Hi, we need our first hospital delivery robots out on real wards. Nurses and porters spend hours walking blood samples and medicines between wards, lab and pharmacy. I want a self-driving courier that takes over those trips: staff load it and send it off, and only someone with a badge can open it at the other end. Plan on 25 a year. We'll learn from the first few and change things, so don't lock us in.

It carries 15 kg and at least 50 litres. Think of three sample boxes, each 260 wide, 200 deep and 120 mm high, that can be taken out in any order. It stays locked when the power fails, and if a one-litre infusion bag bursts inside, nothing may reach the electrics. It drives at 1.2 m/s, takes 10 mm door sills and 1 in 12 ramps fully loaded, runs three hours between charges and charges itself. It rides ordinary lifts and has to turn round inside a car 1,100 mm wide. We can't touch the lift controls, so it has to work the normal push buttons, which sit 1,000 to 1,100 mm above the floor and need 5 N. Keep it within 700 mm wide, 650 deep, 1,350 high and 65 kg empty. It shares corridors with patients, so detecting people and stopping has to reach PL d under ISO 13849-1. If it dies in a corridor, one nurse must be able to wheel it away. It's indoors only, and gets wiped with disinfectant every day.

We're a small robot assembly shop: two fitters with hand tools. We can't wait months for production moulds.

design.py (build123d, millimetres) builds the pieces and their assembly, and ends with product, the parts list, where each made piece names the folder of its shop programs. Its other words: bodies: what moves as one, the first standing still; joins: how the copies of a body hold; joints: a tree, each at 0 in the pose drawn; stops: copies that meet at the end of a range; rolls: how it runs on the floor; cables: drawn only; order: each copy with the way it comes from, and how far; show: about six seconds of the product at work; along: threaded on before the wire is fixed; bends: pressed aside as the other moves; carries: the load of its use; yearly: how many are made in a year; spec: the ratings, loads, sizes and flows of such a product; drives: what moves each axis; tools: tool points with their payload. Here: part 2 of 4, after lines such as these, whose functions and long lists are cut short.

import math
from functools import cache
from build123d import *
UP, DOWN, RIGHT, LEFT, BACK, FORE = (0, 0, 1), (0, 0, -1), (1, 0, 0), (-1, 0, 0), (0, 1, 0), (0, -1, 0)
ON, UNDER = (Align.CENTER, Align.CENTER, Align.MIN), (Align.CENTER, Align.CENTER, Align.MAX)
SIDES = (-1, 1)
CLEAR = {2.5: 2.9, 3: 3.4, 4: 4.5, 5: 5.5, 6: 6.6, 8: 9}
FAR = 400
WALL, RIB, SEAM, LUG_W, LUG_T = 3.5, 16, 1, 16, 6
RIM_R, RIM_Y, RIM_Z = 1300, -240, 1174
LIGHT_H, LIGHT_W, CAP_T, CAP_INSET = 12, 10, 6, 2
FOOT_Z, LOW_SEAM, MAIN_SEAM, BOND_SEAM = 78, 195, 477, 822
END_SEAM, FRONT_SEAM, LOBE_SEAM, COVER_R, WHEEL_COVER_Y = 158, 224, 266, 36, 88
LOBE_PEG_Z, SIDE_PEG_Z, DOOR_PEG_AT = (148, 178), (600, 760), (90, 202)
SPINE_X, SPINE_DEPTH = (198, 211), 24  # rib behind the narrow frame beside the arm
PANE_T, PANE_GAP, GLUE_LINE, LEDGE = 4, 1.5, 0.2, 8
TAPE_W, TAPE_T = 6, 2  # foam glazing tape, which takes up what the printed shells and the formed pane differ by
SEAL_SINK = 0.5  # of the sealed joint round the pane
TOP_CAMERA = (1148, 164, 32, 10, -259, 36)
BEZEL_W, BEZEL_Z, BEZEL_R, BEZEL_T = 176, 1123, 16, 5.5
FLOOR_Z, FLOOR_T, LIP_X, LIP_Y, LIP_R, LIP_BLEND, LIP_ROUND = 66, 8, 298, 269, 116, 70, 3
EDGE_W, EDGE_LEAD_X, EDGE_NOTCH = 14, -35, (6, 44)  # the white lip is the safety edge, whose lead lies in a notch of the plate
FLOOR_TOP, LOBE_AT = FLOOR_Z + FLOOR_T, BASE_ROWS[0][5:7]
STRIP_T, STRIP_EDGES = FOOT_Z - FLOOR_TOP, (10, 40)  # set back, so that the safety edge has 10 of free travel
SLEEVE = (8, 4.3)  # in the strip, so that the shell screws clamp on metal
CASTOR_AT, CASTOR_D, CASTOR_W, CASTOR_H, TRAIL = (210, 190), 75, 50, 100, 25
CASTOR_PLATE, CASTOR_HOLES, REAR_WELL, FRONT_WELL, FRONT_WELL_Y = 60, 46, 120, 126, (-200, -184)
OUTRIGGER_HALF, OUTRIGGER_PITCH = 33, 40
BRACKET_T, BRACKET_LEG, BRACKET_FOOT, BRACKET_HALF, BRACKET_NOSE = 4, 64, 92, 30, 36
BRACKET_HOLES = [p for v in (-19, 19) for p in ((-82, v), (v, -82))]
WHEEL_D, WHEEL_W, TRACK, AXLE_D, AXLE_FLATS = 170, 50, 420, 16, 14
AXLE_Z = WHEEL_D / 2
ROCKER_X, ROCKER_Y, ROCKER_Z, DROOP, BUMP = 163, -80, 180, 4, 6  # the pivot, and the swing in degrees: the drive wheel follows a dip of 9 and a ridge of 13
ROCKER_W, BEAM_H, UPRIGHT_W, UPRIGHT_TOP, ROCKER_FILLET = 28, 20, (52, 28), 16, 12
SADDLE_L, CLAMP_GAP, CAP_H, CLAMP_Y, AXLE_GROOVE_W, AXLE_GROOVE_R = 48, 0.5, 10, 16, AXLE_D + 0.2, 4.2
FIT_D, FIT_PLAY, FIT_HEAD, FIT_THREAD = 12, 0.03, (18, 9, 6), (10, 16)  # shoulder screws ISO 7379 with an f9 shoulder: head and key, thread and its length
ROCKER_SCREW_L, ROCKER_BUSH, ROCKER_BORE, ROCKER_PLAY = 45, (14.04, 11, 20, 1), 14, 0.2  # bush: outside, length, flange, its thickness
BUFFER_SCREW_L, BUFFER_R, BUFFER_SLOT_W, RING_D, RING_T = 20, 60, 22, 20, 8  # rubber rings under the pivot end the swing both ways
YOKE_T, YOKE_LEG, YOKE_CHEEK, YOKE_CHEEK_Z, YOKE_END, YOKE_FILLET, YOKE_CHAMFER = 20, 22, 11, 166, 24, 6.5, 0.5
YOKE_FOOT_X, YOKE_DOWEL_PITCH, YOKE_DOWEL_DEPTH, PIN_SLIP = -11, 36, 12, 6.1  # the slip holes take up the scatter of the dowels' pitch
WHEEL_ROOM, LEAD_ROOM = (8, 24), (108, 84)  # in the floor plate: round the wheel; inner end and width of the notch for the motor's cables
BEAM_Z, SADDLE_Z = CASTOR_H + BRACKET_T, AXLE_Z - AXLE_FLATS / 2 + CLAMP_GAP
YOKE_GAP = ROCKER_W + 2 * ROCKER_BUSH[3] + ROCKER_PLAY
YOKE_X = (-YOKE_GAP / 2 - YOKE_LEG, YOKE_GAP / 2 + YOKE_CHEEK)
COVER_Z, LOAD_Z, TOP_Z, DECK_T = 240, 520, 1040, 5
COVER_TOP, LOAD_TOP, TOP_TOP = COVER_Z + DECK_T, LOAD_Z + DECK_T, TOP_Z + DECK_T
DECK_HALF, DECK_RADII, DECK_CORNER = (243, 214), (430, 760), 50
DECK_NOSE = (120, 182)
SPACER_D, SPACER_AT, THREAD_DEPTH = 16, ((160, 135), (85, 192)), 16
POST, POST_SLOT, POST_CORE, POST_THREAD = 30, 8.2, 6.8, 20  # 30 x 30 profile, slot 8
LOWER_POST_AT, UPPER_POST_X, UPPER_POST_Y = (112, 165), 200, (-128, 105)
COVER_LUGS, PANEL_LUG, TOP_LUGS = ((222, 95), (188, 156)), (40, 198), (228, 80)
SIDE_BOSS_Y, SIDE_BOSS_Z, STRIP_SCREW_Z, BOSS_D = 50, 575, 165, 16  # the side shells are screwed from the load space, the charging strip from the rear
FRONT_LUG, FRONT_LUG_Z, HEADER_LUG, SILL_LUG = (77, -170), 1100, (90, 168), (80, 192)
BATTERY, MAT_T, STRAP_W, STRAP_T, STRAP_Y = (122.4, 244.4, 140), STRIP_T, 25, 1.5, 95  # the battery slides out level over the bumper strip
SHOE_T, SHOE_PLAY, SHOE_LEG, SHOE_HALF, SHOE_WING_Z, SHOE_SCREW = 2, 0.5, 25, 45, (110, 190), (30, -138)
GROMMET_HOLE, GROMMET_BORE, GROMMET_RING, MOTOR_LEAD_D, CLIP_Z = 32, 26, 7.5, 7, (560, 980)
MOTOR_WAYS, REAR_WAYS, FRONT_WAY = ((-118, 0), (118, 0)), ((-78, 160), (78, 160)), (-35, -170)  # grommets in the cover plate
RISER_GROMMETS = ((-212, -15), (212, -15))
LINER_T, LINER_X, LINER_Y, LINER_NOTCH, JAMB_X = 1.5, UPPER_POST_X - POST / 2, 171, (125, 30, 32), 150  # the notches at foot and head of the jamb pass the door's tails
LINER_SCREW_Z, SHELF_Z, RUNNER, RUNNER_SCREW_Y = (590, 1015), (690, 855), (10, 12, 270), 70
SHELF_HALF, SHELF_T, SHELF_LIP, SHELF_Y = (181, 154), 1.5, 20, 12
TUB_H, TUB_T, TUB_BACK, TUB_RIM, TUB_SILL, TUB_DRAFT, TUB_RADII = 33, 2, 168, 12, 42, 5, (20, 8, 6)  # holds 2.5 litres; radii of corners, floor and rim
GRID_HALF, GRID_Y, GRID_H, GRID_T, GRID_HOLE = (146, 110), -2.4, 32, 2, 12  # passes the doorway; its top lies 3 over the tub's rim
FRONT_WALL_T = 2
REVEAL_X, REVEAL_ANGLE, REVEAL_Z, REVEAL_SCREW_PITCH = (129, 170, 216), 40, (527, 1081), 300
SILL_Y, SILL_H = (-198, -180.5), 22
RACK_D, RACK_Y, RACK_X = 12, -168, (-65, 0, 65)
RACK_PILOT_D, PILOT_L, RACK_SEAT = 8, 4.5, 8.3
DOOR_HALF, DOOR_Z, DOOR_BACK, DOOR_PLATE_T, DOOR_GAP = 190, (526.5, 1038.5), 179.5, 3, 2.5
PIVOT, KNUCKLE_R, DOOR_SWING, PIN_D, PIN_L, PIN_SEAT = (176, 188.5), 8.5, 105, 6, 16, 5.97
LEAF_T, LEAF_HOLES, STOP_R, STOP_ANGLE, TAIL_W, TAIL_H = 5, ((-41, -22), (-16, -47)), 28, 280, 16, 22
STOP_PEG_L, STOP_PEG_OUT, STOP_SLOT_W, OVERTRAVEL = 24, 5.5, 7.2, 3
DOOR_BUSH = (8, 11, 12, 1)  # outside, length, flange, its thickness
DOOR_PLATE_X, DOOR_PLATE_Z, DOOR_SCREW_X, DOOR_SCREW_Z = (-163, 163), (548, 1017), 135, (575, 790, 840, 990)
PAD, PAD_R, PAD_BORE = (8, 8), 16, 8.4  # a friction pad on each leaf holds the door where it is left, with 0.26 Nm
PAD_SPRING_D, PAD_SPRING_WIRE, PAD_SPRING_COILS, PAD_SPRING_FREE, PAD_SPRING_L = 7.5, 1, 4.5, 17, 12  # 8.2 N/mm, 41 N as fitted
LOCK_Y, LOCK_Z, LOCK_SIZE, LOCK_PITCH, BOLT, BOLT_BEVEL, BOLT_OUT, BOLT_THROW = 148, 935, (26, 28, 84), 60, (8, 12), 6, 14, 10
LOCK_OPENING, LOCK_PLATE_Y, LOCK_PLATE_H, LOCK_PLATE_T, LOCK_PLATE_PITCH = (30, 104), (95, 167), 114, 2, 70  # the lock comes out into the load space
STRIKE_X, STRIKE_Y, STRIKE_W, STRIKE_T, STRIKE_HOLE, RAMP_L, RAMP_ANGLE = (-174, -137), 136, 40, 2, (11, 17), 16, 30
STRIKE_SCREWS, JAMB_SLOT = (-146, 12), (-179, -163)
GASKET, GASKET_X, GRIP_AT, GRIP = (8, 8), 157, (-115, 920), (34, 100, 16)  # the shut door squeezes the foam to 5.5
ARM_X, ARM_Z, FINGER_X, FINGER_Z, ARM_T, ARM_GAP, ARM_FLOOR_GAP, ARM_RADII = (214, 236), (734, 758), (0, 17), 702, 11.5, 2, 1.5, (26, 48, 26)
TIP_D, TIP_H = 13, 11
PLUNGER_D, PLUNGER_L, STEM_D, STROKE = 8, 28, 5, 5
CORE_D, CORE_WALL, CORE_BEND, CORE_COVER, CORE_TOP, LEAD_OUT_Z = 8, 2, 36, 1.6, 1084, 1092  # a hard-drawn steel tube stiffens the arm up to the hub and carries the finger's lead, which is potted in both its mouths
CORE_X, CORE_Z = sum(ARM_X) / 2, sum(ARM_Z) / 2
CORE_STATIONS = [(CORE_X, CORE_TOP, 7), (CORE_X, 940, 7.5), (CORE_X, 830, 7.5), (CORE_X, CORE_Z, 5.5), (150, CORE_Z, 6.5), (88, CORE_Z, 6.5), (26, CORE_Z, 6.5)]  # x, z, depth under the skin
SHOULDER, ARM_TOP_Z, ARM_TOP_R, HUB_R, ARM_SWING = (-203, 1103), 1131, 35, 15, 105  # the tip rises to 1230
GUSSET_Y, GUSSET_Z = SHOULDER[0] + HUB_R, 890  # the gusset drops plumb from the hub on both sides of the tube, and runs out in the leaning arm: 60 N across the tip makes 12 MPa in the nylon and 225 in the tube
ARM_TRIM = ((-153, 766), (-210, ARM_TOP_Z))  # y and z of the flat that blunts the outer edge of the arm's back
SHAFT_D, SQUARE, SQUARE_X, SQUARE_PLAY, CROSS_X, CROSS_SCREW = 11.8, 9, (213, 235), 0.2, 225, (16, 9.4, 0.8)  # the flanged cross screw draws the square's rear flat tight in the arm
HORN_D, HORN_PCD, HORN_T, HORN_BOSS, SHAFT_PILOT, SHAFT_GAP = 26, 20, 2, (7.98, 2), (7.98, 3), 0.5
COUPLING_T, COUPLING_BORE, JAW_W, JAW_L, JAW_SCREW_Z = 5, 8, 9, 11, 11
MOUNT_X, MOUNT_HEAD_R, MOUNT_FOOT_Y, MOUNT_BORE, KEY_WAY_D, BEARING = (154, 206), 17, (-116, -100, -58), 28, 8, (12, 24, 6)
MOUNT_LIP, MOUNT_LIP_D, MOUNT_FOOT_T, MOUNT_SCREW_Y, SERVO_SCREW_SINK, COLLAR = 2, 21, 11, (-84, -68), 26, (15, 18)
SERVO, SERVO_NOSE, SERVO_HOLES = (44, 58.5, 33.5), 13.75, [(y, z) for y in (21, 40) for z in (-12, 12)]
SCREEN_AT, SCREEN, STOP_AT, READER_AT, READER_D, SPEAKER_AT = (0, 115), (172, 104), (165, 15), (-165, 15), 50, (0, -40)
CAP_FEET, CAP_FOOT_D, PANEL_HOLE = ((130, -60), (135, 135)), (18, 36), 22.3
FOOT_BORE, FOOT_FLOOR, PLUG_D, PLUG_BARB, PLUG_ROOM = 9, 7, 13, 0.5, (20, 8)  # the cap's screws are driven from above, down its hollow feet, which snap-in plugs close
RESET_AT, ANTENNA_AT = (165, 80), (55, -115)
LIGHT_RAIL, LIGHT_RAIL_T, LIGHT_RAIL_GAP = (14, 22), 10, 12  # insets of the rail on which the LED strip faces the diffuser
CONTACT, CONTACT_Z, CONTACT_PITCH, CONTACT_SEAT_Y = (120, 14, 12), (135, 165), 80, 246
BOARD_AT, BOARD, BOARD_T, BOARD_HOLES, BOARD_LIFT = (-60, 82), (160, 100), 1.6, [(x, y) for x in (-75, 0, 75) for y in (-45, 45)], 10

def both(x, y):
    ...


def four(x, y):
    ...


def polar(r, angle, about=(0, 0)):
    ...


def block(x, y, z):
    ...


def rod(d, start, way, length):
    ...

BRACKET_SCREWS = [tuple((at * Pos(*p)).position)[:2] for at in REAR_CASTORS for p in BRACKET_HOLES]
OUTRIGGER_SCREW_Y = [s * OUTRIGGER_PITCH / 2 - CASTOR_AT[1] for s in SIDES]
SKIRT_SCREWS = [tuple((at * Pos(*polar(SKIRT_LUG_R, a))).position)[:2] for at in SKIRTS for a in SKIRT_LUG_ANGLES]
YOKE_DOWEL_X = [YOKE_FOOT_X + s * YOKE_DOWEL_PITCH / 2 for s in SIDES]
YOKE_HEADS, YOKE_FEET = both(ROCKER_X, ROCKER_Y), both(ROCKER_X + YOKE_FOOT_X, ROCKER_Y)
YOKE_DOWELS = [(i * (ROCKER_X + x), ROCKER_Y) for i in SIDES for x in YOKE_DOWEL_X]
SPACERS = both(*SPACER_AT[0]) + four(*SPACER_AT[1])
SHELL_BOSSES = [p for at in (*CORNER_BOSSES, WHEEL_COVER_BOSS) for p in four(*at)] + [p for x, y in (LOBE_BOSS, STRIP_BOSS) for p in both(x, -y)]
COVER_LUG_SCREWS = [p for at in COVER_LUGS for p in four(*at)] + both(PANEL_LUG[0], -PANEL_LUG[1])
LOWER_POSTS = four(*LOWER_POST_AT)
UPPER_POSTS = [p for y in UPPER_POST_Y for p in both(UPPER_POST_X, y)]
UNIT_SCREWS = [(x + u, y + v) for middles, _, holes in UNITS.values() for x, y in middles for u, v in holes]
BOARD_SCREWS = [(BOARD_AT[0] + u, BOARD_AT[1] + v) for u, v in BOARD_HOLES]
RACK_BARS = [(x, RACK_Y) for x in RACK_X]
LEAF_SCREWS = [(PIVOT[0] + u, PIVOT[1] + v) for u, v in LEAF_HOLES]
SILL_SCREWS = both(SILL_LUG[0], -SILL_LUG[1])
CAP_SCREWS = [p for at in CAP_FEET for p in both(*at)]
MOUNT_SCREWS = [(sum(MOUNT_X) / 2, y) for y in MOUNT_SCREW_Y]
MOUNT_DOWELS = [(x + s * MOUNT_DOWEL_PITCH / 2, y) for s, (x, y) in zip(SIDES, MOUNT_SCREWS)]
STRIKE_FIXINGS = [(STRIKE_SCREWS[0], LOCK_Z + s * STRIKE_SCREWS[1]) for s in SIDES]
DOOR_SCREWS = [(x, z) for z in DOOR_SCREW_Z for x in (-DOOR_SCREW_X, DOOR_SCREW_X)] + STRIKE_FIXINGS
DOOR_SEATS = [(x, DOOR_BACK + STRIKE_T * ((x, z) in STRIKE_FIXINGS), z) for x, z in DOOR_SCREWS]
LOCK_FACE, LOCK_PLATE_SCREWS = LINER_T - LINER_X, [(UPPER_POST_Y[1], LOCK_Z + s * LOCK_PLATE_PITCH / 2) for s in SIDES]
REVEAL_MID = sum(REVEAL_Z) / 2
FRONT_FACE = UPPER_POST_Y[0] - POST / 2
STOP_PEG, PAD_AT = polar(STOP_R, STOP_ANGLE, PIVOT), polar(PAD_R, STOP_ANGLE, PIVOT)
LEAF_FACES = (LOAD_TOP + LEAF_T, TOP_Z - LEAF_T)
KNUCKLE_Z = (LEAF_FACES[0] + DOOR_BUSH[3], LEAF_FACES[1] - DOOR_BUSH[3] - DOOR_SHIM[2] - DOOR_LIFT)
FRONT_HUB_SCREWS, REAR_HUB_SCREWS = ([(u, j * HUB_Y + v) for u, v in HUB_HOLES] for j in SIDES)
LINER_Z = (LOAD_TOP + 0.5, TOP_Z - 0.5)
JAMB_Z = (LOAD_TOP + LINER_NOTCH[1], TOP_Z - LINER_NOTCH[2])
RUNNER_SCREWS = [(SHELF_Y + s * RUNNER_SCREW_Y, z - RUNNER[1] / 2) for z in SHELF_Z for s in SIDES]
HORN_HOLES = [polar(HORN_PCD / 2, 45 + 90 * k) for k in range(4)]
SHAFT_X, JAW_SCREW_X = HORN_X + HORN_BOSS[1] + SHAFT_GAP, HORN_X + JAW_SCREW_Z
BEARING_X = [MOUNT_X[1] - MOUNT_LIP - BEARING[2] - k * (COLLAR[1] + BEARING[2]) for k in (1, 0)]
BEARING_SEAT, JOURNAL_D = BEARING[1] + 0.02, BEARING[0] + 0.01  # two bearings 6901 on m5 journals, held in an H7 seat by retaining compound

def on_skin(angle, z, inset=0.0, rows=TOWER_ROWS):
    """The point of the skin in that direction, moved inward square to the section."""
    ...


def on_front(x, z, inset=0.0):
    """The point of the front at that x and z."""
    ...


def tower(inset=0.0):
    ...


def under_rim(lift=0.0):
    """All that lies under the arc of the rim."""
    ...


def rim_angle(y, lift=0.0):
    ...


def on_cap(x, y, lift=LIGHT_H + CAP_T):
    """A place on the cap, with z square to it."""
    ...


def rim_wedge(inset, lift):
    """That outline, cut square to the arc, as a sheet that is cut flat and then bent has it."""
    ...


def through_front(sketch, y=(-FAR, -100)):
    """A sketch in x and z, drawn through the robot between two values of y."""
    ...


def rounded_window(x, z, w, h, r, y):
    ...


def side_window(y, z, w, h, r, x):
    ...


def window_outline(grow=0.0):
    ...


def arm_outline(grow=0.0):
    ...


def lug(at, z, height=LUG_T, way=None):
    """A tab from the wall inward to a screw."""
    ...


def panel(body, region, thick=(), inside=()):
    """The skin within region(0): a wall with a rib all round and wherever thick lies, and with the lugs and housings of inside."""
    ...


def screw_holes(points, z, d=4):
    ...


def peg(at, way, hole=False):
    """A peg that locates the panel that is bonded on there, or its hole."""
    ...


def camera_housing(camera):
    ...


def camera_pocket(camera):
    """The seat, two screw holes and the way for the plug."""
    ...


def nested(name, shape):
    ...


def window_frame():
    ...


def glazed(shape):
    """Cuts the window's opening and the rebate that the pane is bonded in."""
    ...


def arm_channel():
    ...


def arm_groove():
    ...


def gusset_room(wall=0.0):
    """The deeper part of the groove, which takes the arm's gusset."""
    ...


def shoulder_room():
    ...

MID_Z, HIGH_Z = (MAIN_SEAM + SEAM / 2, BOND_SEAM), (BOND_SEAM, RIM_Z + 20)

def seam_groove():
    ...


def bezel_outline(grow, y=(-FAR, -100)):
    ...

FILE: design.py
def make_surround():
    """The upper front, with the upper tongue."""
    region = lambda g: block((-FRONT_SEAM + SEAM / 2 + g, FRONT_SEAM - SEAM / 2 - g), (-FAR, -100), (BOND_SEAM + g, HIGH_Z[1])) & under_rim(-g)
    ears = both(*FRONT_LUG)
    with BuildPart() as shell:
        add(glazed(panel(tower, region, thick=[window_frame(), arm_channel(), bezel_outline(WALL)], inside=[Compound([camera_housing(TOP_CAMERA), *(lug(p, FRONT_LUG_Z, way=FORE) for p in ears)]), gusset_room(WALL) & region(0)])))
        add(arm_groove(), mode=Mode.SUBTRACT)
        add(gusset_room(), mode=Mode.SUBTRACT)
        add((block(SPINE_X, (-FAR, -100), (BOND_SEAM + 10, SHOULDER[1] - MOUNT_HEAD_R - 3)) & tower(RIB - 2)) - tower(SPINE_DEPTH))
        add(bezel_outline(SEAM / 2) - tower(BEZEL_T + GLUE_LINE), mode=Mode.SUBTRACT)
        add(shoulder_room() + camera_pocket(TOP_CAMERA) + screw_holes(ears, FRONT_LUG_Z), mode=Mode.SUBTRACT)
        add(seam_groove(), mode=Mode.SUBTRACT)
    return nested("Surround", shell.part)


def make_bezel():
    with BuildPart() as bezel:
        add(bezel_outline(0) & under_rim())
        add(tower(), mode=Mode.INTERSECT)
        add(tower(BEZEL_T), mode=Mode.SUBTRACT)
        add(camera_pocket(TOP_CAMERA)[0], mode=Mode.SUBTRACT)
    return bezel.part


def make_window():
    with BuildPart() as pane:
        add(through_front(window_outline()))
        add(tower(), mode=Mode.INTERSECT)
        add(tower(PANE_T), mode=Mode.SUBTRACT)
    return pane.part


def make_glazing_tape():
    margin = (LEDGE - TAPE_W) / 2
    with BuildPart() as tape:
        add(through_front(window_outline(-margin)))
        add(through_front(window_outline(margin - LEDGE)), mode=Mode.SUBTRACT)
        add(tower(PANE_T + GLUE_LINE / 2), mode=Mode.INTERSECT)
        add(tower(PANE_T + TAPE_T - GLUE_LINE / 2), mode=Mode.SUBTRACT)
    return tape.part


def make_window_seal():
    """Fills the gap all round the pane, so that what runs off it stays outside."""
    with BuildPart() as seal:
        add(through_front(window_outline(PANE_GAP - GLUE_LINE / 2)))
        add(through_front(window_outline(GLUE_LINE / 2)), mode=Mode.SUBTRACT)
        add(tower(SEAL_SINK), mode=Mode.INTERSECT)
        add(tower(PANE_T + TAPE_T - GLUE_LINE / 2), mode=Mode.SUBTRACT)
    return seal.part


def make_header():
    region = lambda g: block((-DOOR_HALF + SEAM + g, DOOR_HALF - SEAM - g), (100, FAR), (TOP_Z + SEAM / 2 + g, HIGH_Z[1])) & under_rim(-g)
    ears = both(*HEADER_LUG)
    with BuildPart() as shell:
        add(panel(tower, region, inside=[Compound([lug(p, TOP_TOP, way=BACK) for p in ears])]))
        add(screw_holes(ears, TOP_TOP), mode=Mode.SUBTRACT)
    return nested("Header", shell.part)


def door_half(z, knuckle, way):
    """A hollow half of the door's skin, with a knuckle and a tail for stop peg and friction pad at its outer end. The upper has the grip and the strike's recess."""
    screws, upper = [p for p in DOOR_SEATS if z[0] < p[2] < z[1]], way < 0
    end, joint_pegs = z[upper], [peg((*p, BOND_SEAM), UP, hole=upper) for p in both(*DOOR_PEG_AT)]
    hollow = [block((-DOOR_HALF + 28, PIVOT[0] - 16), (DOOR_BACK - 1, FAR), (z[0] + 8, z[1] - 8)), *(rod(12, (x, DOOR_BACK - 2, h), BACK, 80) for x, _, h in screws)]
    if upper:
        hollow.append(rounded_window(*GRIP_AT, GRIP[0] + 7, GRIP[1] + 7, GRIP[2] + WALL, (DOOR_BACK + 12, FAR)))
    with BuildPart() as half:
        with BuildSketch(Plane.XY.offset(z[0])):
            Polygon((-DOOR_HALF + DOOR_GAP, DOOR_BACK), (PIVOT[0] - 4, DOOR_BACK), PIVOT, polar(40, 67, PIVOT), (0, FAR), (-DOOR_HALF + DOOR_GAP, FAR), align=None)
        extrude(amount=z[1] - z[0])
        add(tower(), mode=Mode.INTERSECT)
        add(hollow[0].cut(*hollow[1:]) & tower(WALL), mode=Mode.SUBTRACT)
        add(rod(2 * KNUCKLE_R - 0.4, (*PIVOT, z[0]), UP, z[1] - z[0]))
        add(block((LEAF_SCREWS[0][0] - 10, FAR), (0, FAR), (end - way, knuckle)), mode=Mode.SUBTRACT)
        with BuildSketch(Plane.XY.offset(knuckle)):
            with Locations(Pos(*PIVOT) * Rot(0, 0, STOP_ANGLE)):
                SlotCenterPoint((STOP_R / 2, 0), (STOP_R, 0), TAIL_W)
        extrude(amount=way * TAIL_H)
        add([rod(DOOR_BUSH[0] + GLUE_LINE, (*PIVOT, knuckle), (0, 0, way), DOOR_BUSH[1] + 1), rod(PIN_D + GLUE_LINE, (*STOP_PEG, knuckle), (0, 0, way), STOP_PEG_L - STOP_PEG_OUT)], mode=Mode.SUBTRACT)
        add([rod(PAD_BORE, (*PAD_AT, LEAF_FACES[upper]), (0, 0, way), PAD[1] + PAD_SPRING_L), *(rod(5, p, BACK, 10) for p in screws)], mode=Mode.SUBTRACT)
        add(joint_pegs, mode=Mode.SUBTRACT if upper else Mode.ADD)
        if upper:
            add(rounded_window(*GRIP_AT, *GRIP, (DOOR_BACK + 12 + WALL, FAR)), mode=Mode.SUBTRACT)
            add(block((STRIKE_X[0] - 1, STRIKE_X[1] + 1), (0, DOOR_BACK + STRIKE_T), (LOCK_Z - STRIKE_W / 2 - 1, LOCK_Z + STRIKE_W / 2 + 1)), mode=Mode.SUBTRACT)
    return half.part


def make_lower_door():
    return nested("Lower door", door_half((DOOR_Z[0], BOND_SEAM), KNUCKLE_Z[0], 1))


def make_upper_door():
    return nested("Upper door", door_half((BOND_SEAM, DOOR_Z[1]), KNUCKLE_Z[1], -1))


TIP_AT = (sum(FINGER_X) / 2, on_skin(-90, FINGER_Z, TIP_D / 2 - 1).Y, FINGER_Z)
CORE_PATH = [on_front(*station) for station in CORE_STATIONS]


def core_groove():
    """Open to the back of the arm: takes the tube, and the lead from the tube's ends to the finger and the hub."""
    half, top, x, bottom = (CORE_D + GLUE_LINE) / 2, LEAD_OUT_Z + 2, TIP_AT[0], FINGER_Z + PLUNGER_L - 1
    inner, outer = (CORE_X - half, CORE_Z + half), (CORE_X + half, CORE_Z - half)
    with BuildSketch() as outline:
        Polygon((inner[0], top), inner, (x - 2, inner[1]), (x - 2, bottom), (x + 2, bottom), (x + 2, outer[1]), outer, (outer[0], top), align=None)
        for corner, radius in ((inner, CORE_BEND - 3), (outer, CORE_BEND)):
            fillet(outline.vertices().sort_by_distance(corner)[0], radius)
    return through_front(outline.sketch) & tower(CORE_COVER)


def make_arm():
    width = ARM_X[1] - ARM_X[0]
    with BuildPart() as arm:
        add(through_front(arm_outline()))
        add(rod(2 * ARM_TOP_R, (ARM_X[0], *SHOULDER), RIGHT, width) & block(ARM_X, (-FAR, 0), (FINGER_Z, ARM_TOP_Z)))
        add(tower(ARM_T), mode=Mode.SUBTRACT)
        with BuildSketch(Plane.YZ.offset(ARM_X[0])):
            Polygon(*((0, z) for _, z in ARM_TRIM), *ARM_TRIM[::-1], align=None)
        extrude(amount=width, mode=Mode.SUBTRACT)
        with BuildSketch(Plane.YZ.offset(ARM_X[0])):
            with Locations(SHOULDER):
                Circle(HUB_R)
            with Locations((GUSSET_Y, SHOULDER[1])):
                Rectangle(HUB_R + ARM_TOP_R, SHOULDER[1] - GUSSET_Z, align=Align.MAX)
        extrude(amount=width)
        add(tower(), mode=Mode.INTERSECT)
        with BuildSketch(Plane.YZ.offset(ARM_X[0])), Locations((SHOULDER[0] - SQUARE_PLAY / 2, SHOULDER[1])):
            Rectangle(SQUARE + SQUARE_PLAY, SQUARE + SQUARE_PLAY)
        extrude(amount=width, mode=Mode.SUBTRACT)
        add([rod(d, (CROSS_X, SHOULDER[0] + y, SHOULDER[1]), BACK, 20) for d, y in ((CLEAR[4], 0), (CROSS_SCREW[1] + 1, HUB_R - 3))], mode=Mode.SUBTRACT)
        add(rod(PLUNGER_D + GLUE_LINE, TIP_AT, UP, PLUNGER_L), mode=Mode.SUBTRACT)
        add(core_groove(), mode=Mode.SUBTRACT)
    return nested("Arm", arm.part)


def rounded_path(corners, radius):
    """Points and directions where a run along the corners, each of them rounded, begins and ends its straights."""
    points = [Vector(*p) for p in corners]
    ways = [(b - a).normalized() for a, b in zip(points, points[1:])]
    stations = [(points[0], ways[0])]
    for corner, a, b in zip(points[1:], ways, ways[1:]):
        back = radius * math.tan(math.radians(a.get_angle(b)) / 2)
        stations += [(corner - a * back, a), (corner + b * back, b)]
    return stations + [(points[-1], ways[-1])]


def make_arm_core():
    stations = rounded_path(CORE_PATH, CORE_BEND)
    with BuildPart() as tube:
        with BuildLine():
            for k, ((start, way), (end, _)) in enumerate(zip(stations, stations[1:])):
                if k % 2:
                    TangentArc(start, end, tangent=way)
                else:
                    Line(start, end)
        with BuildSketch(Plane(stations[0][0], z_dir=stations[0][1])):
            Circle(CORE_D / 2)
            Circle(CORE_D / 2 - CORE_WALL, mode=Mode.SUBTRACT)
        sweep()
    return tube.part


# ---------------------------------------------------------------- Cap


SPEAKER_SLOTS = [(2 * math.sqrt(21**2 - y**2), y) for y in (-13, 0, 13)]
SPEAKER_SLOT_W = 6


def make_cap():
    with BuildPart() as cap:
        add(rim_wedge(CAP_INSET, LIGHT_H + CAP_T))
        add(under_rim(LIGHT_H + CAP_T), mode=Mode.INTERSECT)
        add(under_rim(LIGHT_H), mode=Mode.SUBTRACT)
        for at, opening in cap_openings():
            extrude(on_cap(*at) * opening, amount=15, both=True, mode=Mode.SUBTRACT)
    return cap.part


@cache
def cap_openings():
    with BuildSketch() as screen:
        RectangleRounded(SCREEN[0] + 2, SCREEN[1] + 2, 4)
    with BuildSketch() as button:
        Circle(PANEL_HOLE / 2)
    with BuildSketch() as reader:
        Circle(READER_D / 2 + 0.5)
    with BuildSketch() as grille:
        for length, y in SPEAKER_SLOTS:
            with Locations((0, y)):
                SlotOverall(length, SPEAKER_SLOT_W)
    with BuildSketch() as screw_way:
        Circle(PLUG_D / 2)
    return [(SCREEN_AT, screen.sketch), (STOP_AT, button.sketch), (RESET_AT, button.sketch), (READER_AT, reader.sketch), (SPEAKER_AT, grille.sketch), *((p, screw_way.sketch) for p in CAP_SCREWS)]


def rim_ring(insets, lifts, gap=0):
    """A ring under the cap's edge; the gap in its left side lets a lead through."""
    with BuildPart() as ring:
        add(rim_wedge(insets[0], LIGHT_H / 2))
        add(under_rim(lifts[1]), mode=Mode.INTERSECT)
        add(under_rim(lifts[0]), mode=Mode.SUBTRACT)
        add(rim_wedge(insets[1], LIGHT_H / 2), mode=Mode.SUBTRACT)
        if gap:
            with Locations(on_cap(-FAR, 0)):
                Box(FAR, gap, 4 * LIGHT_H, mode=Mode.SUBTRACT)
    return ring.part


def make_diffuser():
    return rim_ring((0, LIGHT_W), (0, LIGHT_H))


def make_light_rail():
    return rim_ring(LIGHT_RAIL, (LIGHT_H - LIGHT_RAIL_T, LIGHT_H), LIGHT_RAIL_GAP)


def make_led_strip():
    return rim_ring((LIGHT_RAIL[0] - 2, LIGHT_RAIL[0] - GLUE_LINE), (LIGHT_H - LIGHT_RAIL_T + 1, LIGHT_H - 1))


def cap_foot(y):
    """A hollow pillar whose head is bonded under the cap."""
    top = RIM_Z - RIM_R + (RIM_R + LIGHT_H) * math.cos(rim_angle(y, LIGHT_H))
    with BuildPart() as foot:
        with BuildSketch(Plane((0, y, 0), x_dir=RIGHT, z_dir=FORE)):
            Polygon((0, TOP_TOP), (CAP_FOOT_D[0] / 2, TOP_TOP), (CAP_FOOT_D[0] / 2, top - 26), (CAP_FOOT_D[1] / 2, top - 10), (CAP_FOOT_D[1] / 2, top + 10), (0, top + 10), align=None)
        revolve(axis=Axis((0, y, 0), UP))
        add(under_rim(LIGHT_H - GLUE_LINE / 2), mode=Mode.INTERSECT)
        add([rod(CLEAR[4], (0, y, TOP_TOP), UP, FOOT_FLOOR), rod(FOOT_BORE, (0, y, TOP_TOP + FOOT_FLOOR), UP, FAR), rod(PLUG_ROOM[0], (0, y, top - PLUG_ROOM[1]), UP, FAR)], mode=Mode.SUBTRACT)
    return foot.part


def make_front_foot():
    return cap_foot(CAP_FEET[0][1])


def make_rear_foot():
    return cap_foot(CAP_FEET[1][1])


# ---------------------------------------------------------------- Chassis


def punch(holes):
    """Round holes in the sketch that is being drawn: pairs of a diameter and its places."""
    for d, places in holes:
        with Locations(*places):
            Circle(d / 2, mode=Mode.SUBTRACT)


@cache
def lip_outline(inset=0.0):
    with BuildSketch() as outline:
        Rectangle(2 * (LIP_X - inset), 2 * LOBE_AT[1])
        Rectangle(2 * LOBE_AT[0], 2 * (LIP_Y - inset))
        with Locations(*four(*LOBE_AT)):
            Circle(LIP_R - inset)
        fillet([v for v in outline.vertices() if abs(abs(v.X) - LIP_X + inset) < 0.01 or abs(abs(v.Y) - LIP_Y + inset) < 0.01], LIP_BLEND + inset)
    return outline.sketch


def front_wells():
    """The front castors swivel and rock in these."""
    with BuildSketch() as wells:
        with Locations(*both(CASTOR_AT[0], sum(FRONT_WELL_Y) / 2)):
            SlotCenterToCenter(FRONT_WELL_Y[1] - FRONT_WELL_Y[0], FRONT_WELL, rotation=90)
    return wells.sketch


def make_floor_plate():
    with BuildPart() as plate:
        extrude(lip_outline(EDGE_W), amount=FLOOR_T, dir=UP)
        with BuildSketch() as cuts:
            with Locations(*both(TRACK / 2, 0)):
                Rectangle(WHEEL_W + WHEEL_ROOM[0], WHEEL_D + WHEEL_ROOM[1])
            with Locations(*both((TRACK / 2 + LEAD_ROOM[0]) / 2, 0)):
                Rectangle(TRACK / 2 - LEAD_ROOM[0], LEAD_ROOM[1])
            fillet(cuts.vertices(), 5)
            add(front_wells())
            with Locations(*both(BATTERY[0] / 2 + 4, STRAP_Y)):
                RectangleRounded(FLOOR_T, STRAP_W + 7, 3)
            with Locations((EDGE_LEAD_X, EDGE_W - LIP_Y)):
                SlotOverall(2 * EDGE_NOTCH[1], EDGE_NOTCH[0], rotation=90)
            for d, places in ((REAR_WELL, both(*CASTOR_AT)), (PIN_SEAT, YOKE_DOWELS), (CLEAR[6], SPACERS + YOKE_FEET), (CLEAR[4], SHELL_BOSSES), (6, BRACKET_SCREWS), (4, SKIRT_SCREWS + FRONT_HUB_SCREWS + both(*SHOE_SCREW))):
                with Locations(*places):
                    Circle(d / 2)
        extrude(amount=FLOOR_T, mode=Mode.SUBTRACT)
    return plate.part


def make_safety_edge():
    with BuildPart() as edge:
        extrude(lip_outline(), amount=FLOOR_T, dir=UP)
        fillet([e for face in edge.faces().filter_by(Plane.XY) for e in face.edges()], LIP_ROUND)
        extrude(lip_outline(EDGE_W - GLUE_LINE / 2), amount=FLOOR_T, dir=UP, mode=Mode.SUBTRACT)
    return edge.part


def make_bumper_strip():
    with BuildPart() as strip:
        with BuildSketch():
            add(lip_outline(STRIP_EDGES[0]))
            add(lip_outline(STRIP_EDGES[1]), mode=Mode.SUBTRACT)
            add(front_wells(), mode=Mode.SUBTRACT)
            punch([(SLEEVE[0] + 0.2, SHELL_BOSSES)])
        extrude(amount=STRIP_T, dir=UP)
    return strip.part


def folded(points, t, plane, span, radius=None):
    """A strip bent at the points, t thick to their left, and drawn out over span along the plane's normal."""
    points, radius = [Vector(p) for p in points], radius or t
    ways = [(b - a).normalized() for a, b in zip(points, points[1:])]
    normals = [Vector(UP).cross(w) for w in ways]
    other = [p + (a + b) * (t / (1 + a.dot(b))) for p, a, b in zip(points, normals[:1] + normals, normals + normals[-1:])]
    with BuildPart() as strip:
        with BuildSketch(plane.offset(span[0])) as section:
            Polygon(*points, *other[::-1], align=None)
            for p, q, a, b in zip(points[1:], other[1:], ways, ways[1:]):
                for corner, outer in ((p, a.cross(b).Z > 0), (q, a.cross(b).Z < 0)):
                    fillet(section.vertices().sort_by_distance(corner)[0], radius + t * outer)
        extrude(amount=span[1] - span[0])
    return strip.part


def make_castor_bracket():
    leg = [(-BRACKET_FOOT, FLOOR_TOP), (-BRACKET_LEG, FLOOR_TOP), (-BRACKET_LEG, CASTOR_H), (-BRACKET_HALF, CASTOR_H)]
    with BuildPart() as bracket:
        with BuildSketch(Plane.XY.offset(CASTOR_H)) as top:
            with Locations((-BRACKET_HALF - 6, -BRACKET_HALF - 6)):
                Rectangle(BRACKET_HALF + 6 + BRACKET_NOSE, BRACKET_HALF + 6 + BRACKET_NOSE, align=(Align.MIN, Align.MIN))
            fillet(top.vertices().sort_by(Axis((0, 0, 0), (1, 1, 0)))[-1], 10)
        extrude(amount=BRACKET_T)
        for plane in (Plane.XZ, Plane.YZ):
            add(folded(leg, BRACKET_T, plane, (-BRACKET_HALF, BRACKET_HALF)))
        with Locations(*[(x, y, CASTOR_H + BRACKET_T) for x, y in four(CASTOR_HOLES / 2, CASTOR_HOLES / 2) + BRACKET_HOLES]):
            Hole(CLEAR[6] / 2)
    return bracket.part


def make_outrigger():
    """Holds a front castor beside the nose of its rocker."""
    beam = ROCKER_X - CASTOR_AT[0]
    with BuildPart() as plate:
        with BuildSketch():
            with Locations((BRACKET_NOSE, 0)):
                RectangleRounded(BRACKET_NOSE - beam + ROCKER_W / 2, 2 * OUTRIGGER_HALF, 8, align=(Align.MAX, Align.CENTER))
            punch([(CLEAR[6], four(CASTOR_HOLES / 2, CASTOR_HOLES / 2) + [(beam, s * OUTRIGGER_PITCH / 2) for s in SIDES])])
        extrude(amount=BRACKET_T)
    return plate.part


@cache
def rocker_outline():
    """In y and z: a beam from the castor to the axle's saddle, and an upright to the pivot."""
    nose, back, top = -CASTOR_AT[1] - OUTRIGGER_HALF, BEAM_Z + BEAM_H, ROCKER_Z + UPRIGHT_TOP
    throat = (-SADDLE_L / 2, BEAM_Z)
    crest = [(ROCKER_Y + s * w / 2, z) for s, w, z in ((1, UPRIGHT_W[0], back), (1, UPRIGHT_W[1], top), (-1, UPRIGHT_W[1], top), (-1, UPRIGHT_W[0], back))]
    with BuildSketch() as outline:
        Polygon((nose, BEAM_Z), throat, (-SADDLE_L / 2, SADDLE_Z), (SADDLE_L / 2, SADDLE_Z), (SADDLE_L / 2, back), *crest, (nose, back), align=None)
        fillet([outline.vertices().sort_by_distance(p)[0] for p in (throat, *crest)], ROCKER_FILLET)
    return outline.sketch


@cache
def buffer_slot():
    play = math.degrees((BUFFER_SLOT_W - RING_D) / 2 / BUFFER_R)
    with BuildSketch() as slot:
        with Locations((ROCKER_Y, ROCKER_Z)):
            SlotArc(Edge.make_circle(BUFFER_R, start_angle=270 - BUMP + play, end_angle=270 + DROOP - play), BUFFER_SLOT_W)
    return slot.sketch


ROCKER_THREADS = [((0, s * CLAMP_Y, SADDLE_Z), THREAD_DEPTH) for s in SIDES] + [((0, y, BEAM_Z), BEAM_H + 2) for y in OUTRIGGER_SCREW_Y]


def mouths(part, d):
    return [e for e in part.edges().filter_by(GeomType.CIRCLE) if e.is_closed and abs(2 * e.radius - d) < 0.01]


def make_rocker():
    with BuildPart() as rocker:
        with BuildSketch(Plane.YZ):
            add(rocker_outline())
            add(buffer_slot(), mode=Mode.SUBTRACT)
            with Locations((0, AXLE_Z - AXLE_FLATS / 2)):
                RectangleRounded(AXLE_GROOVE_W, 2 * AXLE_FLATS, AXLE_GROOVE_R, mode=Mode.SUBTRACT)
            punch([(ROCKER_BORE, [(ROCKER_Y, ROCKER_Z)])])
        extrude(amount=ROCKER_W / 2, both=True)
        chamfer(mouths(rocker, ROCKER_BORE), 0.5)
        add([tapped(6, start, UP, depth) for start, depth in ROCKER_THREADS], mode=Mode.SUBTRACT)
    return rocker.part


@cache
def yoke_outline():
    """In x and z: a leg from plate to plate inboard of the rocker, and a cheek that reaches down outboard of it."""
    gap, foot, head = YOKE_GAP / 2, FLOOR_TOP + YOKE_END, COVER_Z - YOKE_END
    hollows = [(-gap, foot), (-gap, head), (gap, head)]
    with BuildSketch() as outline:
        Polygon((YOKE_X[0], FLOOR_TOP), (gap, FLOOR_TOP), (gap, foot), *hollows, (gap, YOKE_CHEEK_Z), (YOKE_X[1], YOKE_CHEEK_Z), (YOKE_X[1], COVER_Z), (YOKE_X[0], COVER_Z), align=None)
        fillet([outline.vertices().sort_by_distance(p)[0] for p in hollows], YOKE_FILLET)
    return outline.sketch


YOKE_THREADS = [((YOKE_FOOT_X, 0, FLOOR_TOP), UP), ((0, 0, COVER_Z), DOWN)]
FIT_Z = (ROCKER_Z, ROCKER_Z - BUFFER_R)

def make_yoke():
    """Carries the rocker's pivot and its buffer, and stands as a spacer between floor plate and cover plate."""
    with BuildPart() as yoke:
        extrude(Plane.XZ * yoke_outline(), amount=YOKE_T / 2, both=True)
        chamfer([e for face in yoke.faces().filter_by(Plane.XZ) for e in face.edges()], YOKE_CHAMFER)
        with Locations(Plane.YZ.offset(YOKE_X[1])), Locations(*[(0, z) for z in FIT_Z]):
            CounterBoreHole(FIT_THREAD[0] / 2, FIT_D / 2, ROCKER_SCREW_L)
        chamfer(max(mouths(yoke, FIT_D), key=lambda e: e.arc_center.X), YOKE_CHAMFER)
        add([tapped(6, start, way, THREAD_DEPTH) for start, way in YOKE_THREADS], mode=Mode.SUBTRACT)
        with Locations(*[(x, 0, FLOOR_TOP + YOKE_DOWEL_DEPTH) for x in YOKE_DOWEL_X]):
            Cylinder(PIN_SLIP / 2, YOKE_DOWEL_DEPTH, align=UNDER, mode=Mode.SUBTRACT)
            Cone(PIN_SLIP / 2, 0, 0.3 * PIN_D, align=ON, mode=Mode.SUBTRACT)
    return yoke.part


def tapped(d, start, way, depth):
    """A blind tapped hole: the thread, three pitches of core hole beyond it, and the drill's point."""
    core, pitch = {4: (3.3, 0.7), 5: (4.2, 0.8), 6: (5, 1)}[d]
    drilled = depth + 3 * pitch
    return rod(d, start, way, depth).fuse(rod(core, start, way, drilled), Solid.make_cone(core / 2, 0, 0.3 * core, Plane(start, z_dir=way).offset(drilled))).clean()


def make_axle_cap():
    with BuildPart() as cap:
        with BuildSketch():
            RectangleRounded(ROCKER_W, SADDLE_L + 4, 4)
            punch([(CLEAR[6], [(0, -CLAMP_Y), (0, CLAMP_Y)])])
        extrude(amount=CAP_H)
    return cap.part


def turned(steps, thread=None, depths=(THREAD_DEPTH, THREAD_DEPTH)):
    """A shaft along z from 0: pairs of diameter and length, with chamfered ends. If thread is given, its lower and upper end are tapped so deep."""
    length = sum(run for _, run in steps)
    with BuildPart() as shaft:
        z = 0
        for d, run in steps:
            with Locations((0, 0, z)):
                Cylinder(d / 2, run, align=ON)
            z += run
        chamfer([shaft.edges().filter_by(GeomType.CIRCLE).sort_by(Axis.Z)[k] for k in (0, -1)], 0.5)
        if thread:
            add([tapped(thread, (0, 0, z), way, depth) for z, way, depth in zip((0, length), (UP, DOWN), depths) if depth], mode=Mode.SUBTRACT)
    return shaft.part


def make_spacer():
    """The cross thread takes a bar while the spacer is screwed down, and in the rear pair the charging strip's screws."""
    with BuildPart() as spacer:
        add(turned([(SPACER_D, COVER_Z - FLOOR_TOP)], 6))
        with Locations(Plane.XZ), Locations((0, STRIP_SCREW_Z - FLOOR_TOP)):
            Hole(5 / 2)
    return spacer.part


def make_rack_bar():
    return turned([(RACK_PILOT_D, PILOT_L), (RACK_D, TOP_Z - LOAD_TOP)], 5, (0, THREAD_DEPTH))


def ring(outer, inner, height):
    with BuildPart() as tube:
        with BuildSketch():
            Circle(outer / 2)
            Circle(inner / 2, mode=Mode.SUBTRACT)
        extrude(amount=height)
    return tube.part


def make_stop_ring():
    return ring(RING_D, FIT_D + 0.1, RING_T)


def make_battery_mat():
    with BuildPart() as mat:
        with BuildSketch():
            RectangleRounded(BATTERY[0] - 2, BATTERY[1] - 4, 6)
        extrude(amount=MAT_T)
    return mat.part


BATTERY_Z, SHOE_Y = FLOOR_TOP + MAT_T, -BATTERY[1] / 2 - SHOE_PLAY


def make_battery_shoe():
    """The battery slides into it: it holds the front end down and to both sides."""
    x, top = BATTERY[0] / 2 + SHOE_PLAY, BATTERY_Z + BATTERY[2] + SHOE_PLAY
    with BuildPart() as shoe:
        add(folded([(SHOE_Y - SHOE_LEG, FLOOR_TOP), (SHOE_Y, FLOOR_TOP), (SHOE_Y, top), (SHOE_Y + SHOE_LEG, top)], SHOE_T, Plane.YZ, (-SHOE_HALF, SHOE_HALF)))
        add(folded([(x, SHOE_Y + SHOE_LEG), (x, SHOE_Y), (-x, SHOE_Y), (-x, SHOE_Y + SHOE_LEG)], SHOE_T, Plane.XY, SHOE_WING_Z))
        add(screw_holes(both(*SHOE_SCREW), FLOOR_TOP), mode=Mode.SUBTRACT)
    return shoe.part


# ---------------------------------------------------------------- Frame and load space


@cache
def deck_outline():
    with BuildSketch() as outline:
        Rectangle(2 * FAR, 2 * FAR)
        for s in SIDES:
            for at, radius in (((0, s * (DECK_HALF[1] - DECK_RADII[0])), DECK_RADII[0]), ((s * (DECK_HALF[0] - DECK_RADII[1]), 0), DECK_RADII[1])):
                with Locations(Pos(*at) * Rot(0, 0, 90 * (at[1] == 0))):
                    Circle(radius, mode=Mode.INTERSECT)
        fillet(outline.vertices(), DECK_CORNER)
    return outline.sketch


def deck(outline, t, holes):
    with BuildPart() as plate:
        with BuildSketch():
            add(outline)
            punch(holes)
        extrude(amount=t, dir=UP)
    return plate.part


def make_cover_plate():
    threads = COVER_LUG_SCREWS + UNIT_SCREWS + REAR_HUB_SCREWS
    return deck(deck_outline(), DECK_T, [(CLEAR[6], SPACERS + YOKE_HEADS), (CLEAR[8], LOWER_POSTS), (4, threads), (3, BOARD_SCREWS), (GROMMET_HOLE, (*MOTOR_WAYS, *REAR_WAYS, FRONT_WAY))])


def make_load_deck():
    return deck(deck_outline(), DECK_T, [(CLEAR[8], LOWER_POSTS + UPPER_POSTS), (RACK_SEAT, RACK_BARS), (CLEAR[5], LEAF_SCREWS), (CLEAR[4], SILL_SCREWS), (GROMMET_HOLE, RISER_GROMMETS)])


def make_top_deck():
    with BuildSketch() as outline:
        add(deck_outline())
        with Locations((0, FRONT_FACE + 1)):
            Rectangle(2 * FAR, FAR, align=(Align.CENTER, Align.MAX), mode=Mode.SUBTRACT)
        RectangleRounded(2 * DECK_NOSE[0], 2 * DECK_NOSE[1], 8)
    threads = four(*TOP_LUGS) + both(*HEADER_LUG) + both(*FRONT_LUG) + CAP_SCREWS
    return deck(outline.sketch, DECK_T, [(CLEAR[8], UPPER_POSTS), (CLEAR[5], RACK_BARS + LEAF_SCREWS), (5, MOUNT_SCREWS), (PIN_SEAT, MOUNT_DOWELS), (4, threads), (GROMMET_HOLE, RISER_GROMMETS)])


SLOT = [(POST / 2 - 1.5, POST / 2), (POST_SLOT / 2, POST / 2), (POST_SLOT / 2, 12.8), (8.25, 12.8), (8.25, 10.2), (4.2, 6.2)]
POST_SECTION = [tuple(Vector(p).rotate(Axis.Z, 90 * k))[:2] for k in range(4) for p in SLOT + [(-x, y) for x, y in SLOT[::-1]]]


def post(length):
    with BuildPart() as profile:
        with BuildSketch():
            Polygon(*POST_SECTION, align=None)
            Circle(POST_CORE / 2, mode=Mode.SUBTRACT)
        extrude(amount=length)
        with Locations(Plane.XY.offset(length), Plane.YX):
            Hole(8 / 2, POST_THREAD)
    return profile.part


def make_lower_post():
    return post(LOAD_Z - COVER_TOP)


def make_upper_post():
    return post(TOP_Z - LOAD_TOP)


def liner(i):
    """A side wall of the load space, with the jamb that the door shuts against."""
    section = [(i * LINER_X, LINER_NOTCH[0] - 10), (i * LINER_X, LINER_Y), (i * JAMB_X, LINER_Y)]
    holes = [(CLEAR[5], y, z) for y in UPPER_POST_Y for z in LINER_SCREW_Z] + [(CLEAR[4], y, z) for y, z in RUNNER_SCREWS + both(SIDE_BOSS_Y, SIDE_BOSS_Z)]
    with BuildPart() as wall:
        with BuildSketch(Plane.YZ.offset(i * LINER_X)):
            with Locations(((FRONT_FACE + GLUE_LINE + LINER_NOTCH[0]) / 2, sum(LINER_Z) / 2)):
                RectangleRounded(LINER_NOTCH[0] - FRONT_FACE - GLUE_LINE, LINER_Z[1] - LINER_Z[0], 3)
        extrude(amount=-i * LINER_T)
        add(folded(section[::i], LINER_T, Plane.XY, JAMB_Z))
        if i < 0:
            holes += [(CLEAR[5], y, z) for y, z in LOCK_PLATE_SCREWS]
            add(side_window(LOCK_Y, LOCK_Z, *LOCK_OPENING, 2, (-LINER_X - 1, LOCK_FACE + 1)), mode=Mode.SUBTRACT)
            add(rounded_window(sum(JAMB_SLOT) / 2, LOCK_Z, JAMB_SLOT[1] - JAMB_SLOT[0], STRIKE_W + 6, 2, (LINER_Y - 3, LINER_Y + 1)), mode=Mode.SUBTRACT)
        add([rod(d, (i * (LINER_X + 1), y, z), (-i, 0, 0), 4) for d, y, z in holes], mode=Mode.SUBTRACT)
    return wall.part


def make_latch_wall():
    return liner(-1)


def make_hinge_wall():
    return liner(1)


def make_front_wall():
    """A clear pane that closes the load space behind the rack bars."""
    with BuildPart() as pane:
        with BuildSketch(Plane.XZ.offset(-FRONT_FACE)):
            with Locations((0, sum(LINER_Z) / 2)):
                RectangleRounded(2 * UPPER_POST_X + POST, LINER_Z[1] - LINER_Z[0], 3)
            punch([(CLEAR[5], [(x, REVEAL_MID + z) for x, z in four(UPPER_POST_X, REVEAL_SCREW_PITCH / 2)])])
        extrude(amount=FRONT_WALL_T)
    return pane.part


TUB_X, TUB_Y, TUB_TOP = LINER_X - LINER_T - GLUE_LINE, (FRONT_FACE + GLUE_LINE, TUB_BACK), LOAD_TOP + GLUE_LINE / 2 + TUB_H


def tub_form(grow=0.0):
    """What lies over the tub's wetted face, or over a face so far behind it."""
    front, back, rim = TUB_Y[0] + TUB_RIM, TUB_Y[1] - TUB_SILL, TUB_TOP - grow
    with BuildPart() as form:
        with BuildSketch(Plane.XY.offset(rim)), Locations((0, (front + back) / 2)):
            RectangleRounded(2 * (TUB_X - TUB_RIM + grow), back - front + 2 * grow, TUB_RADII[0] + grow)
        extrude(amount=TUB_T - TUB_H, taper=TUB_DRAFT)
        fillet(form.edges().group_by(Axis.Z)[0], TUB_RADII[1] + grow)
        add(block((-TUB_X - 50, TUB_X + 50), (TUB_Y[0] - 50, TUB_Y[1] + 50), (rim, TUB_TOP + 10)))
        fillet(form.faces().filter_by(Plane.XY).sort_by(Axis.Z)[1].inner_wires()[0].edges(), TUB_RADII[2] - grow)
    return form.part


def make_tub():
    """The floor of the load space. Its rim is sealed to the three walls, and its sill covers the lower hinge."""
    with BuildPart() as tub:
        add(tub_form(TUB_T))
        add(tub_form(), mode=Mode.SUBTRACT)
        add(block((-TUB_X, TUB_X), TUB_Y, (LOAD_Z, TUB_TOP + 5)), mode=Mode.INTERSECT)
    return tub.part


REVEAL_Y = FRONT_FACE - FRONT_WALL_T


def make_reveal():
    half = (REVEAL_Z[1] - REVEAL_Z[0]) / 2
    rise = (REVEAL_X[1] - REVEAL_X[0]) * math.tan(math.radians(REVEAL_ANGLE))
    with BuildPart() as reveal:
        add(folded([(REVEAL_X[2], REVEAL_Y), (REVEAL_X[1], REVEAL_Y), (REVEAL_X[0], REVEAL_Y - rise)], LINER_T, Plane.XY, (-half, half)))
        add([rod(CLEAR[5], (UPPER_POST_X, REVEAL_Y, s * REVEAL_SCREW_PITCH / 2), FORE, LINER_T) for s in SIDES], mode=Mode.SUBTRACT)
    return reveal.part


def make_sill():
    with BuildPart() as sill:
        add(folded([(SILL_Y[0], LOAD_TOP), (SILL_Y[1], LOAD_TOP), (SILL_Y[1], LOAD_TOP + SILL_H)], LINER_T, Plane.YZ, (SEAM - REVEAL_X[0], REVEAL_X[0] - SEAM)))
        add(screw_holes(SILL_SCREWS, LOAD_TOP), mode=Mode.SUBTRACT)
    return sill.part


def make_runner():
    with BuildPart() as runner:
        Box(RUNNER[0], RUNNER[2], RUNNER[1])
        with Locations(Plane.YZ), Locations(*both(RUNNER_SCREW_Y, 0)):
            Hole(4 / 2)
    return runner.part


def make_shelf():
    y = SHELF_HALF[1]
    return folded([(-y, SHELF_LIP), (-y, 0), (y, 0), (y, SHELF_LIP)], SHELF_T, Plane.YZ, (-SHELF_HALF[0], SHELF_HALF[0]))


def make_grid():
    """Stands on the tub's floor and holds the lowest box over the rim, so that the tub stays free for a spill."""
    x, y = GRID_HALF
    with BuildPart() as grid:
        add(folded([(-y, 0), (-y, GRID_H), (y, GRID_H), (y, 0)], GRID_T, Plane.YZ, (-x, x)))
        with Locations((0, 0, GRID_H + GRID_T)), GridLocations(30, 30, 9, 7):
            Hole(GRID_HOLE / 2)
    return grid.part


# ---------------------------------------------------------------- Door


def make_door_plate():
    with BuildPart() as plate:
        with BuildSketch(Plane.XZ.offset(-DOOR_BACK)):
            with Locations((sum(DOOR_PLATE_X) / 2, sum(DOOR_PLATE_Z) / 2)):
                RectangleRounded(DOOR_PLATE_X[1] - DOOR_PLATE_X[0], DOOR_PLATE_Z[1] - DOOR_PLATE_Z[0], 6)
            punch([(CLEAR[4], DOOR_SCREWS)])
        extrude(amount=DOOR_PLATE_T)
    return plate.part


def make_strike():
    """Its ramp pushes the sprung bolt back as the door is shut."""
    x, back = STRIKE_X[0], DOOR_BACK + STRIKE_T
    with BuildPart() as strike:
        add(folded([(STRIKE_X[1], back), (x, back), (x, STRIKE_Y), polar(RAMP_L, RAMP_ANGLE - 90, (x, STRIKE_Y))], STRIKE_T, Plane.XY, (LOCK_Z - STRIKE_W / 2, LOCK_Z + STRIKE_W / 2)))
        with BuildSketch(Plane.YZ.offset(x)), Locations((LOCK_Y + (STRIKE_HOLE[0] - BOLT[0]) / 2 - 0.1, LOCK_Z)):
            RectangleRounded(*STRIKE_HOLE, 1)  # the foam presses its near edge on the bolt; the rest is room for the bolt to find it
        extrude(amount=STRIKE_T, mode=Mode.SUBTRACT)
        add([rod(CLEAR[4], (u, DOOR_BACK, z), BACK, STRIKE_T) for u, z in STRIKE_FIXINGS], mode=Mode.SUBTRACT)
    return strike.part


def make_lock_plate():
    """Carries the lock, covers its opening in the latch wall, and is screwed to the rear post."""
    with BuildPart() as plate:
        with BuildSketch(Plane.YZ.offset(LOCK_FACE)):
            with Locations((sum(LOCK_PLATE_Y) / 2, LOCK_Z)):
                RectangleRounded(LOCK_PLATE_Y[1] - LOCK_PLATE_Y[0], LOCK_PLATE_H, 4)
            with Locations((LOCK_Y, LOCK_Z)):
                RectangleRounded(BOLT[0] + 2, BOLT[1] + 2, 1, mode=Mode.SUBTRACT)
            punch([(CLEAR[5], LOCK_PLATE_SCREWS), (CLEAR[4], [(LOCK_Y, LOCK_Z + s * LOCK_PITCH / 2) for s in SIDES])])
        extrude(amount=LOCK_PLATE_T)
    return plate.part


def make_friction_pad():
    return turned([PAD])


def make_pad_spring():
    return ring(PAD_SPRING_D, PAD_SPRING_D - 2 * PAD_SPRING_WIRE, PAD_SPRING_L)


def make_hinge_leaf():
    """Holds the pivot pin. The door's peg runs in the curved slot, whose one end stops the open door; the other leaves room to press it shut."""
    play = math.degrees(((STOP_SLOT_W - PIN_D) / 2 - 0.05) / STOP_R)
    with BuildPart() as leaf:
        with BuildSketch() as outline:
            Polygon((7, 7), (-STOP_R - 12, 13), (LEAF_HOLES[0][0] - 9, LEAF_HOLES[0][1] - 4), (LEAF_HOLES[1][0] - 4, LEAF_HOLES[1][1] - 9), (17, -STOP_R - 8), align=None)
            fillet(outline.vertices(), 7)
            SlotArc(Edge.make_circle(STOP_R, start_angle=STOP_ANGLE - DOOR_SWING + play, end_angle=STOP_ANGLE + OVERTRAVEL), STOP_SLOT_W, mode=Mode.SUBTRACT)
            punch([(PIN_SEAT, [(0, 0)]), (5, LEAF_HOLES)])
        extrude(amount=LEAF_T)
    return leaf.part


def make_gasket():
    """Soft skinned foam on each jamb. It presses 13 N at the latch, keeps the door from rattling and pushes it ajar when the bolt is drawn."""
    with BuildPart() as strip:
        Box(GASKET[0], JAMB_Z[1] - JAMB_Z[0] - 4, GASKET[1], align=ON)
    return strip.part


# ---------------------------------------------------------------- Drive of the arm, charging contacts


@cache
def mount_outline():
    y, z = SHOULDER
    front, back, heel = MOUNT_FOOT_Y
    corners = [((back, z + MOUNT_HEAD_R), 24), ((back, TOP_TOP + MOUNT_FOOT_T), 9), ((front, z - MOUNT_HEAD_R), 10)]
    with BuildSketch() as outline:
        Polygon((y, z - MOUNT_HEAD_R), corners[2][0], (front, TOP_TOP), (heel, TOP_TOP), (heel, TOP_TOP + MOUNT_FOOT_T), corners[1][0], corners[0][0], (y, z + MOUNT_HEAD_R), align=None)
        for at, radius in corners:
            fillet(outline.vertices().sort_by_distance(at)[0], radius)
        with Locations(SHOULDER):
            Circle(MOUNT_HEAD_R)
    return outline.sketch


SEAT_MOUTH = BEARING_X[0] - 1


def make_arm_mount():
    with BuildPart() as mount:
        extrude(Plane.YZ.offset(MOUNT_X[0]) * mount_outline(), amount=MOUNT_X[1] - MOUNT_X[0], dir=RIGHT)
        for d, x in ((MOUNT_BORE, SEAT_MOUTH), (BEARING_SEAT, MOUNT_X[1] - MOUNT_LIP), (MOUNT_LIP_D, MOUNT_X[1])):
            add(rod(d, (MOUNT_X[0], *SHOULDER), RIGHT, x - MOUNT_X[0]), mode=Mode.SUBTRACT)
        chamfer([e for e in mount.edges().filter_by(GeomType.CIRCLE) if abs(e.radius - BEARING_SEAT / 2) < 0.01 and abs(e.arc_center.X - SEAT_MOUTH) < 0.01], 0.5)
        with Locations(Plane.YZ.offset(MOUNT_X[1])), Locations(*[(SHOULDER[0] + y, SHOULDER[1] + z) for y, z in SERVO_HOLES]):
            CounterBoreHole(CLEAR[2.5] / 2, 5 / 2, SERVO_SCREW_SINK)
        with Locations(*[(*p, TOP_TOP + MOUNT_FOOT_T) for p in MOUNT_SCREWS]):
            Hole(CLEAR[5] / 2, MOUNT_FOOT_T)
        with Locations(*[(*p, TOP_TOP + MOUNT_FOOT_T) for p in MOUNT_DOWELS]):
            Hole(PIN_SLIP / 2, MOUNT_FOOT_T)
        add(rod(KEY_WAY_D, (JAW_SCREW_X, *SHOULDER), UP, MOUNT_HEAD_R + 1), mode=Mode.SUBTRACT)
    return mount.part


JOURNAL = (JOURNAL_D, BEARING[2] + 1)
SHAFT_STEPS = [SHAFT_PILOT, (SHAFT_D, SEAT_MOUTH - SHAFT_X - SHAFT_PILOT[1]), JOURNAL, COLLAR, JOURNAL, (SHAFT_D, SQUARE_X[1] - BEARING_X[1] - JOURNAL[1])]
SQUARES = ((0, SHAFT_PILOT[1] + JAW_L), (SQUARE_X[0] - SHAFT_X, SQUARE_X[1] - SHAFT_X))


def make_arm_shaft():
    with BuildPart() as shaft:
        add(turned(SHAFT_STEPS))
        for start, end in SQUARES:
            with BuildSketch(Plane.XY.offset(start)):
                Circle(SHAFT_D)
                Rectangle(SQUARE, SQUARE, mode=Mode.SUBTRACT)
            extrude(amount=end - start, mode=Mode.SUBTRACT)
        with Locations(Plane.XZ), Locations((0, CROSS_X - SHAFT_X)):
            Hole(4 / 2)
        with Locations(Plane.YZ), Locations((0, JAW_SCREW_X - SHAFT_X)):
            Hole(CLEAR[4] / 2)
    return shaft.part


def make_coupling():
    """Rigid, without play: its flange is screwed to the servo's horn, and a screw clamps a flat of the shaft on its jaw, which holds 11 Nm before it lifts.

    Its bore centres horn and shaft on each other. The servo's own screws are tightened last, so its bearing is not strained.
    """
    with BuildPart() as coupling:
        Cylinder(HORN_D / 2, COUPLING_T, align=ON)
        with BuildSketch(Plane.XY.offset(COUPLING_T)):
            Circle(HORN_D / 2)
            with Locations((SQUARE / 2, 0)):
                Rectangle(HORN_D, JAW_W, align=(Align.MIN, Align.CENTER), mode=Mode.INTERSECT)
        extrude(amount=JAW_L)
        chamfer(coupling.edges().filter_by(Axis.Y).sort_by(Axis.Z)[-1], 0.5)
        Hole(COUPLING_BORE / 2)
        chamfer(min(mouths(coupling, COUPLING_BORE), key=lambda e: e.arc_center.Z), 0.3)
        with Locations(*HORN_HOLES):
            Hole(CLEAR[2.5] / 2)
        add(rod(4, (0, 0, JAW_SCREW_Z), RIGHT, HORN_D), mode=Mode.SUBTRACT)
    return coupling.part


CONTACT_THREAD, CONTACT_CHAMFER, CONTACT_HOLES = 7, 1.5, [(k * CONTACT_PITCH / 2, 0) for k in (-1, 0, 1)]


def make_contact():
    with BuildPart() as contact:
        with BuildSketch():
            SlotOverall(*CONTACT[:2])
        extrude(amount=CONTACT[2])
        chamfer(contact.edges().group_by(Axis.Z)[-1], CONTACT_CHAMFER)
        add([tapped(4, (*p, 0), UP, CONTACT_THREAD) for p in CONTACT_HOLES], mode=Mode.SUBTRACT)
    return contact.part


def make_controller_board():
    with BuildPart() as board:
        with BuildSketch():
            RectangleRounded(*BOARD, 3)
            punch([(3.2, BOARD_HOLES)])
        extrude(amount=BOARD_T)
    return board.part



BUTTON_HEADS = {3: (5.7, 1.65, 2), 4: (7.6, 2.2, 2.5), 5: (9.5, 2.75, 3), 6: (10.5, 3.3, 4), 8: (14, 4.4, 5)}
CAP_HEADS = {2.5: (4.5, 2.5, 2), 4: (7, 4, 3), 6: (10, 6, 5)}
